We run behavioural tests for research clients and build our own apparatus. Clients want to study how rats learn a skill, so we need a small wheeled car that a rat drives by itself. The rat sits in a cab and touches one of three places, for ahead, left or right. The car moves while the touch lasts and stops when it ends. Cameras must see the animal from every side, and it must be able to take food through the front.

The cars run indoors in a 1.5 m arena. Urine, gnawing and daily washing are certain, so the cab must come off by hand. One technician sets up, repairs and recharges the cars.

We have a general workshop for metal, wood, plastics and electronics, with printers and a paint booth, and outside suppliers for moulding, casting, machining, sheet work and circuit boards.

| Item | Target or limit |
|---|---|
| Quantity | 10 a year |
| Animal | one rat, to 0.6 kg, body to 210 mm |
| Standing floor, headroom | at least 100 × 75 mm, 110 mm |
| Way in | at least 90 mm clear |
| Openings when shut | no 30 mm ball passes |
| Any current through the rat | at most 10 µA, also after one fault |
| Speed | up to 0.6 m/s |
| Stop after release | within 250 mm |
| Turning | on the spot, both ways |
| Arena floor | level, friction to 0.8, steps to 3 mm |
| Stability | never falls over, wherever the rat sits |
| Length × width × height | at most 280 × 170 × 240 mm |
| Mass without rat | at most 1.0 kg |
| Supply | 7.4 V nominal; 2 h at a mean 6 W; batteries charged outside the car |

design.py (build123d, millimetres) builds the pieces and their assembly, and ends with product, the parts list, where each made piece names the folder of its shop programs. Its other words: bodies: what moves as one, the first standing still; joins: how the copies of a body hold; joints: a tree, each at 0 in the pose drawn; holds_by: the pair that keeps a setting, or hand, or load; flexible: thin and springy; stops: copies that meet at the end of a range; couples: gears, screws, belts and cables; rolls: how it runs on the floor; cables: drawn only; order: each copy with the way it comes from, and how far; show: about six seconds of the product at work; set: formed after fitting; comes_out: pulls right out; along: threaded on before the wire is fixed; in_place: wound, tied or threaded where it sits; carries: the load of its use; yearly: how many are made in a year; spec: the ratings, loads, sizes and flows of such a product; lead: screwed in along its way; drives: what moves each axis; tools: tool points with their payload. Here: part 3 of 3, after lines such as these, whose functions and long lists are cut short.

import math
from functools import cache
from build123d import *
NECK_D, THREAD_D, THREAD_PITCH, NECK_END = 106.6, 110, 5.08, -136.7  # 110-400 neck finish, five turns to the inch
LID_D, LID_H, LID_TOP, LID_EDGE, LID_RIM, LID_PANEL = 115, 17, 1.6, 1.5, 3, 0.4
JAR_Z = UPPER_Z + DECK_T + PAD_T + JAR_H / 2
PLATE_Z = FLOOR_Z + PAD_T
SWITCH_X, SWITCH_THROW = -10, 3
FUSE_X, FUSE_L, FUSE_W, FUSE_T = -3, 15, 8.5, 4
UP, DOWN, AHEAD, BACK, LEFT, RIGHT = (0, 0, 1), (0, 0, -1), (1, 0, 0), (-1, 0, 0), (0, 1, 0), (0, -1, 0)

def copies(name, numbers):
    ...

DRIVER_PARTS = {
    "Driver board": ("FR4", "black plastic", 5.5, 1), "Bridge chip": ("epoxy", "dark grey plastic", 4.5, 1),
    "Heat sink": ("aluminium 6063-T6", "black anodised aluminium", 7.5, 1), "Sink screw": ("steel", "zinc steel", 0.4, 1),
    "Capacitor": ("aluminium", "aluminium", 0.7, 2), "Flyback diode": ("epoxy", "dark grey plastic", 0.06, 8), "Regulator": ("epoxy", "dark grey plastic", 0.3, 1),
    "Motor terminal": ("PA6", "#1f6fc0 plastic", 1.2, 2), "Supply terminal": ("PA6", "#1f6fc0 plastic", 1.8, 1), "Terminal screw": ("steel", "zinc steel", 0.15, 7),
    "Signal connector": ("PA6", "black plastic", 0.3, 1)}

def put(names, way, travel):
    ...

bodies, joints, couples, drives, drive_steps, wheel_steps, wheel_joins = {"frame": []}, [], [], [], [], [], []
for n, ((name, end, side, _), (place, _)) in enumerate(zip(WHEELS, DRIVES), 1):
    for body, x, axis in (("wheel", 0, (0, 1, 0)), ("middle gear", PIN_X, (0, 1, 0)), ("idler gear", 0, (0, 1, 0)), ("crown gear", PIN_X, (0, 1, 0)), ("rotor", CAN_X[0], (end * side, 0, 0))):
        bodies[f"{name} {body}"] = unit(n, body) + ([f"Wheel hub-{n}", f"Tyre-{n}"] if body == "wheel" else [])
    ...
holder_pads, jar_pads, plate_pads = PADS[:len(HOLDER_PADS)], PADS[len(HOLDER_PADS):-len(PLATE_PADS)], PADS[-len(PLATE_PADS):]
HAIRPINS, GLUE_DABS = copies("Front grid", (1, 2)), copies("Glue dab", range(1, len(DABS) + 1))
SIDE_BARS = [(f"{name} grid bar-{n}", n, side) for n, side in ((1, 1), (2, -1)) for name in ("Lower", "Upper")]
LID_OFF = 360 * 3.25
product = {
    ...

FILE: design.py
    "order": [
        {"put": ["Lower deck-1"]},
        put(copies("Board spacer", range(1, 5)), DOWN, 10), put([c for name, (*_, count) in DRIVER_PARTS.items() for c in copies(name, range(1, count + 1))], DOWN, 30),
        put(copies("Board screw", range(1, 5)), DOWN, 40), put(copies("Lock nut", range(11, 15)), UP, 12),
        put(copies("Spacer", range(1, 7)), UP, 10), put(copies("Deck screw", range(1, 7)), DOWN, 15),
        put(copies("Skid", (1, 2)), DOWN, 10), put(copies("Skid screw", (1, 2)), UP, 15), put(copies("Lock nut", (9, 10)), DOWN, 12),
        # Before their screws are tightened, the two gear cases of a side are set against one straightedge, on a 0.8 mm shim under the deck.
        *drive_steps, put("Signal plug-1", DOWN, 15), {"put": GLUE_DABS, "in_place": "poured"}, *wheel_steps,
        {"group": "sense board", "steps": [{"put": ["Sense board-1"]}, put(["Cab socket-1", "Controller socket-1"], UP, 10)]},
        put(copies("Foam pad", range(1, 4)), UP, 10), put("@sense board", UP, 10), put(["Controller-1", "USB socket-1"], UP, 10), put(holder_pads, UP, 10),
        put(["Cell holder-1", "Cell link-1", "Cell contact-1", "Cell contact-2", "Cell spring-1", "Cell spring-2", "Power switch-1", "Switch slider-1"], UP, 35),
        {"put": ["Fuse-1"], "path": [[FUSE_L / 2 + 1, 0, 0], [0, 0, 25]]}, {"put": ["Anchor resin-1"], "in_place": "poured"}, put("Battery plug-1", UP, 20), put(["Cell-1", "Cell-2"], UP, 30),
        {"put": copies("Cable tie", range(1, 5)), "in_place": "tied"},
        put("Upper deck-1", UP, 10), put(copies("Deck screw", range(7, 13)), UP, 15), put(jar_pads, UP, 10),
        {"group": "cab", "steps": [
            {"put": ["Jar-1"]}, put(HAIRPINS, RIGHT, 140), put("Front link-1", LEFT, 10), {"put": ["Front lacing-1"], "in_place": "wound"},
            *[{"put": [bar], "path": [[0, -35 * side, 0], [-240, 0, 0]]} for bar, _, side in SIDE_BARS], put("Grid uprights-1", LEFT, 10), put("Grid uprights-2", RIGHT, 10),
            {"group": "plate", "steps": [{"put": ["Floor plate-1"]}, put("Solder lug-1", DOWN, 10), put("Rivet-1", UP, 10), {"put": ["Lug resin-1"], "in_place": "poured"},
                                         put(plate_pads, DOWN, 10)]},
            {"put": ["@plate"], "path": [[-20, 0, JAR_Z - PLATE_Z], [-240, 0, 0]]}]},
        put("@cab", UP, 20),
        put(copies("Lead connector", (1, 3)), LEFT, 20), put(["Lead connector-2", "Plate connector-1"], RIGHT, 20),
        {"group": "glazed lid", "steps": [{"put": ["Lid-1"]}, put("Lid disc-1", AHEAD, LID_H), put("Lid liner-1", AHEAD, LID_H)]},
        {"put": ["@glazed lid"], "from": [-1, 0, 0], "travel": LID_H, "lead": THREAD_PITCH, "at": [NECK_END, 0, JAR_Z]},
    ],
    "show": [{"move": {"lid": LID_OFF}, "seconds": 1}, {"move": {"lid": 0}, "seconds": 1}, {"move": {"power switch": SWITCH_THROW}, "seconds": 0.3},
             {"move": {"roll": 300}, "seconds": 2}, {"move": {"roll": 500}, "seconds": 1.7}],
    "spec": {"grams": 920, "size": [253, 151, 218], "volts": 7.4, "watts": 6, "run_hours": 2},
}
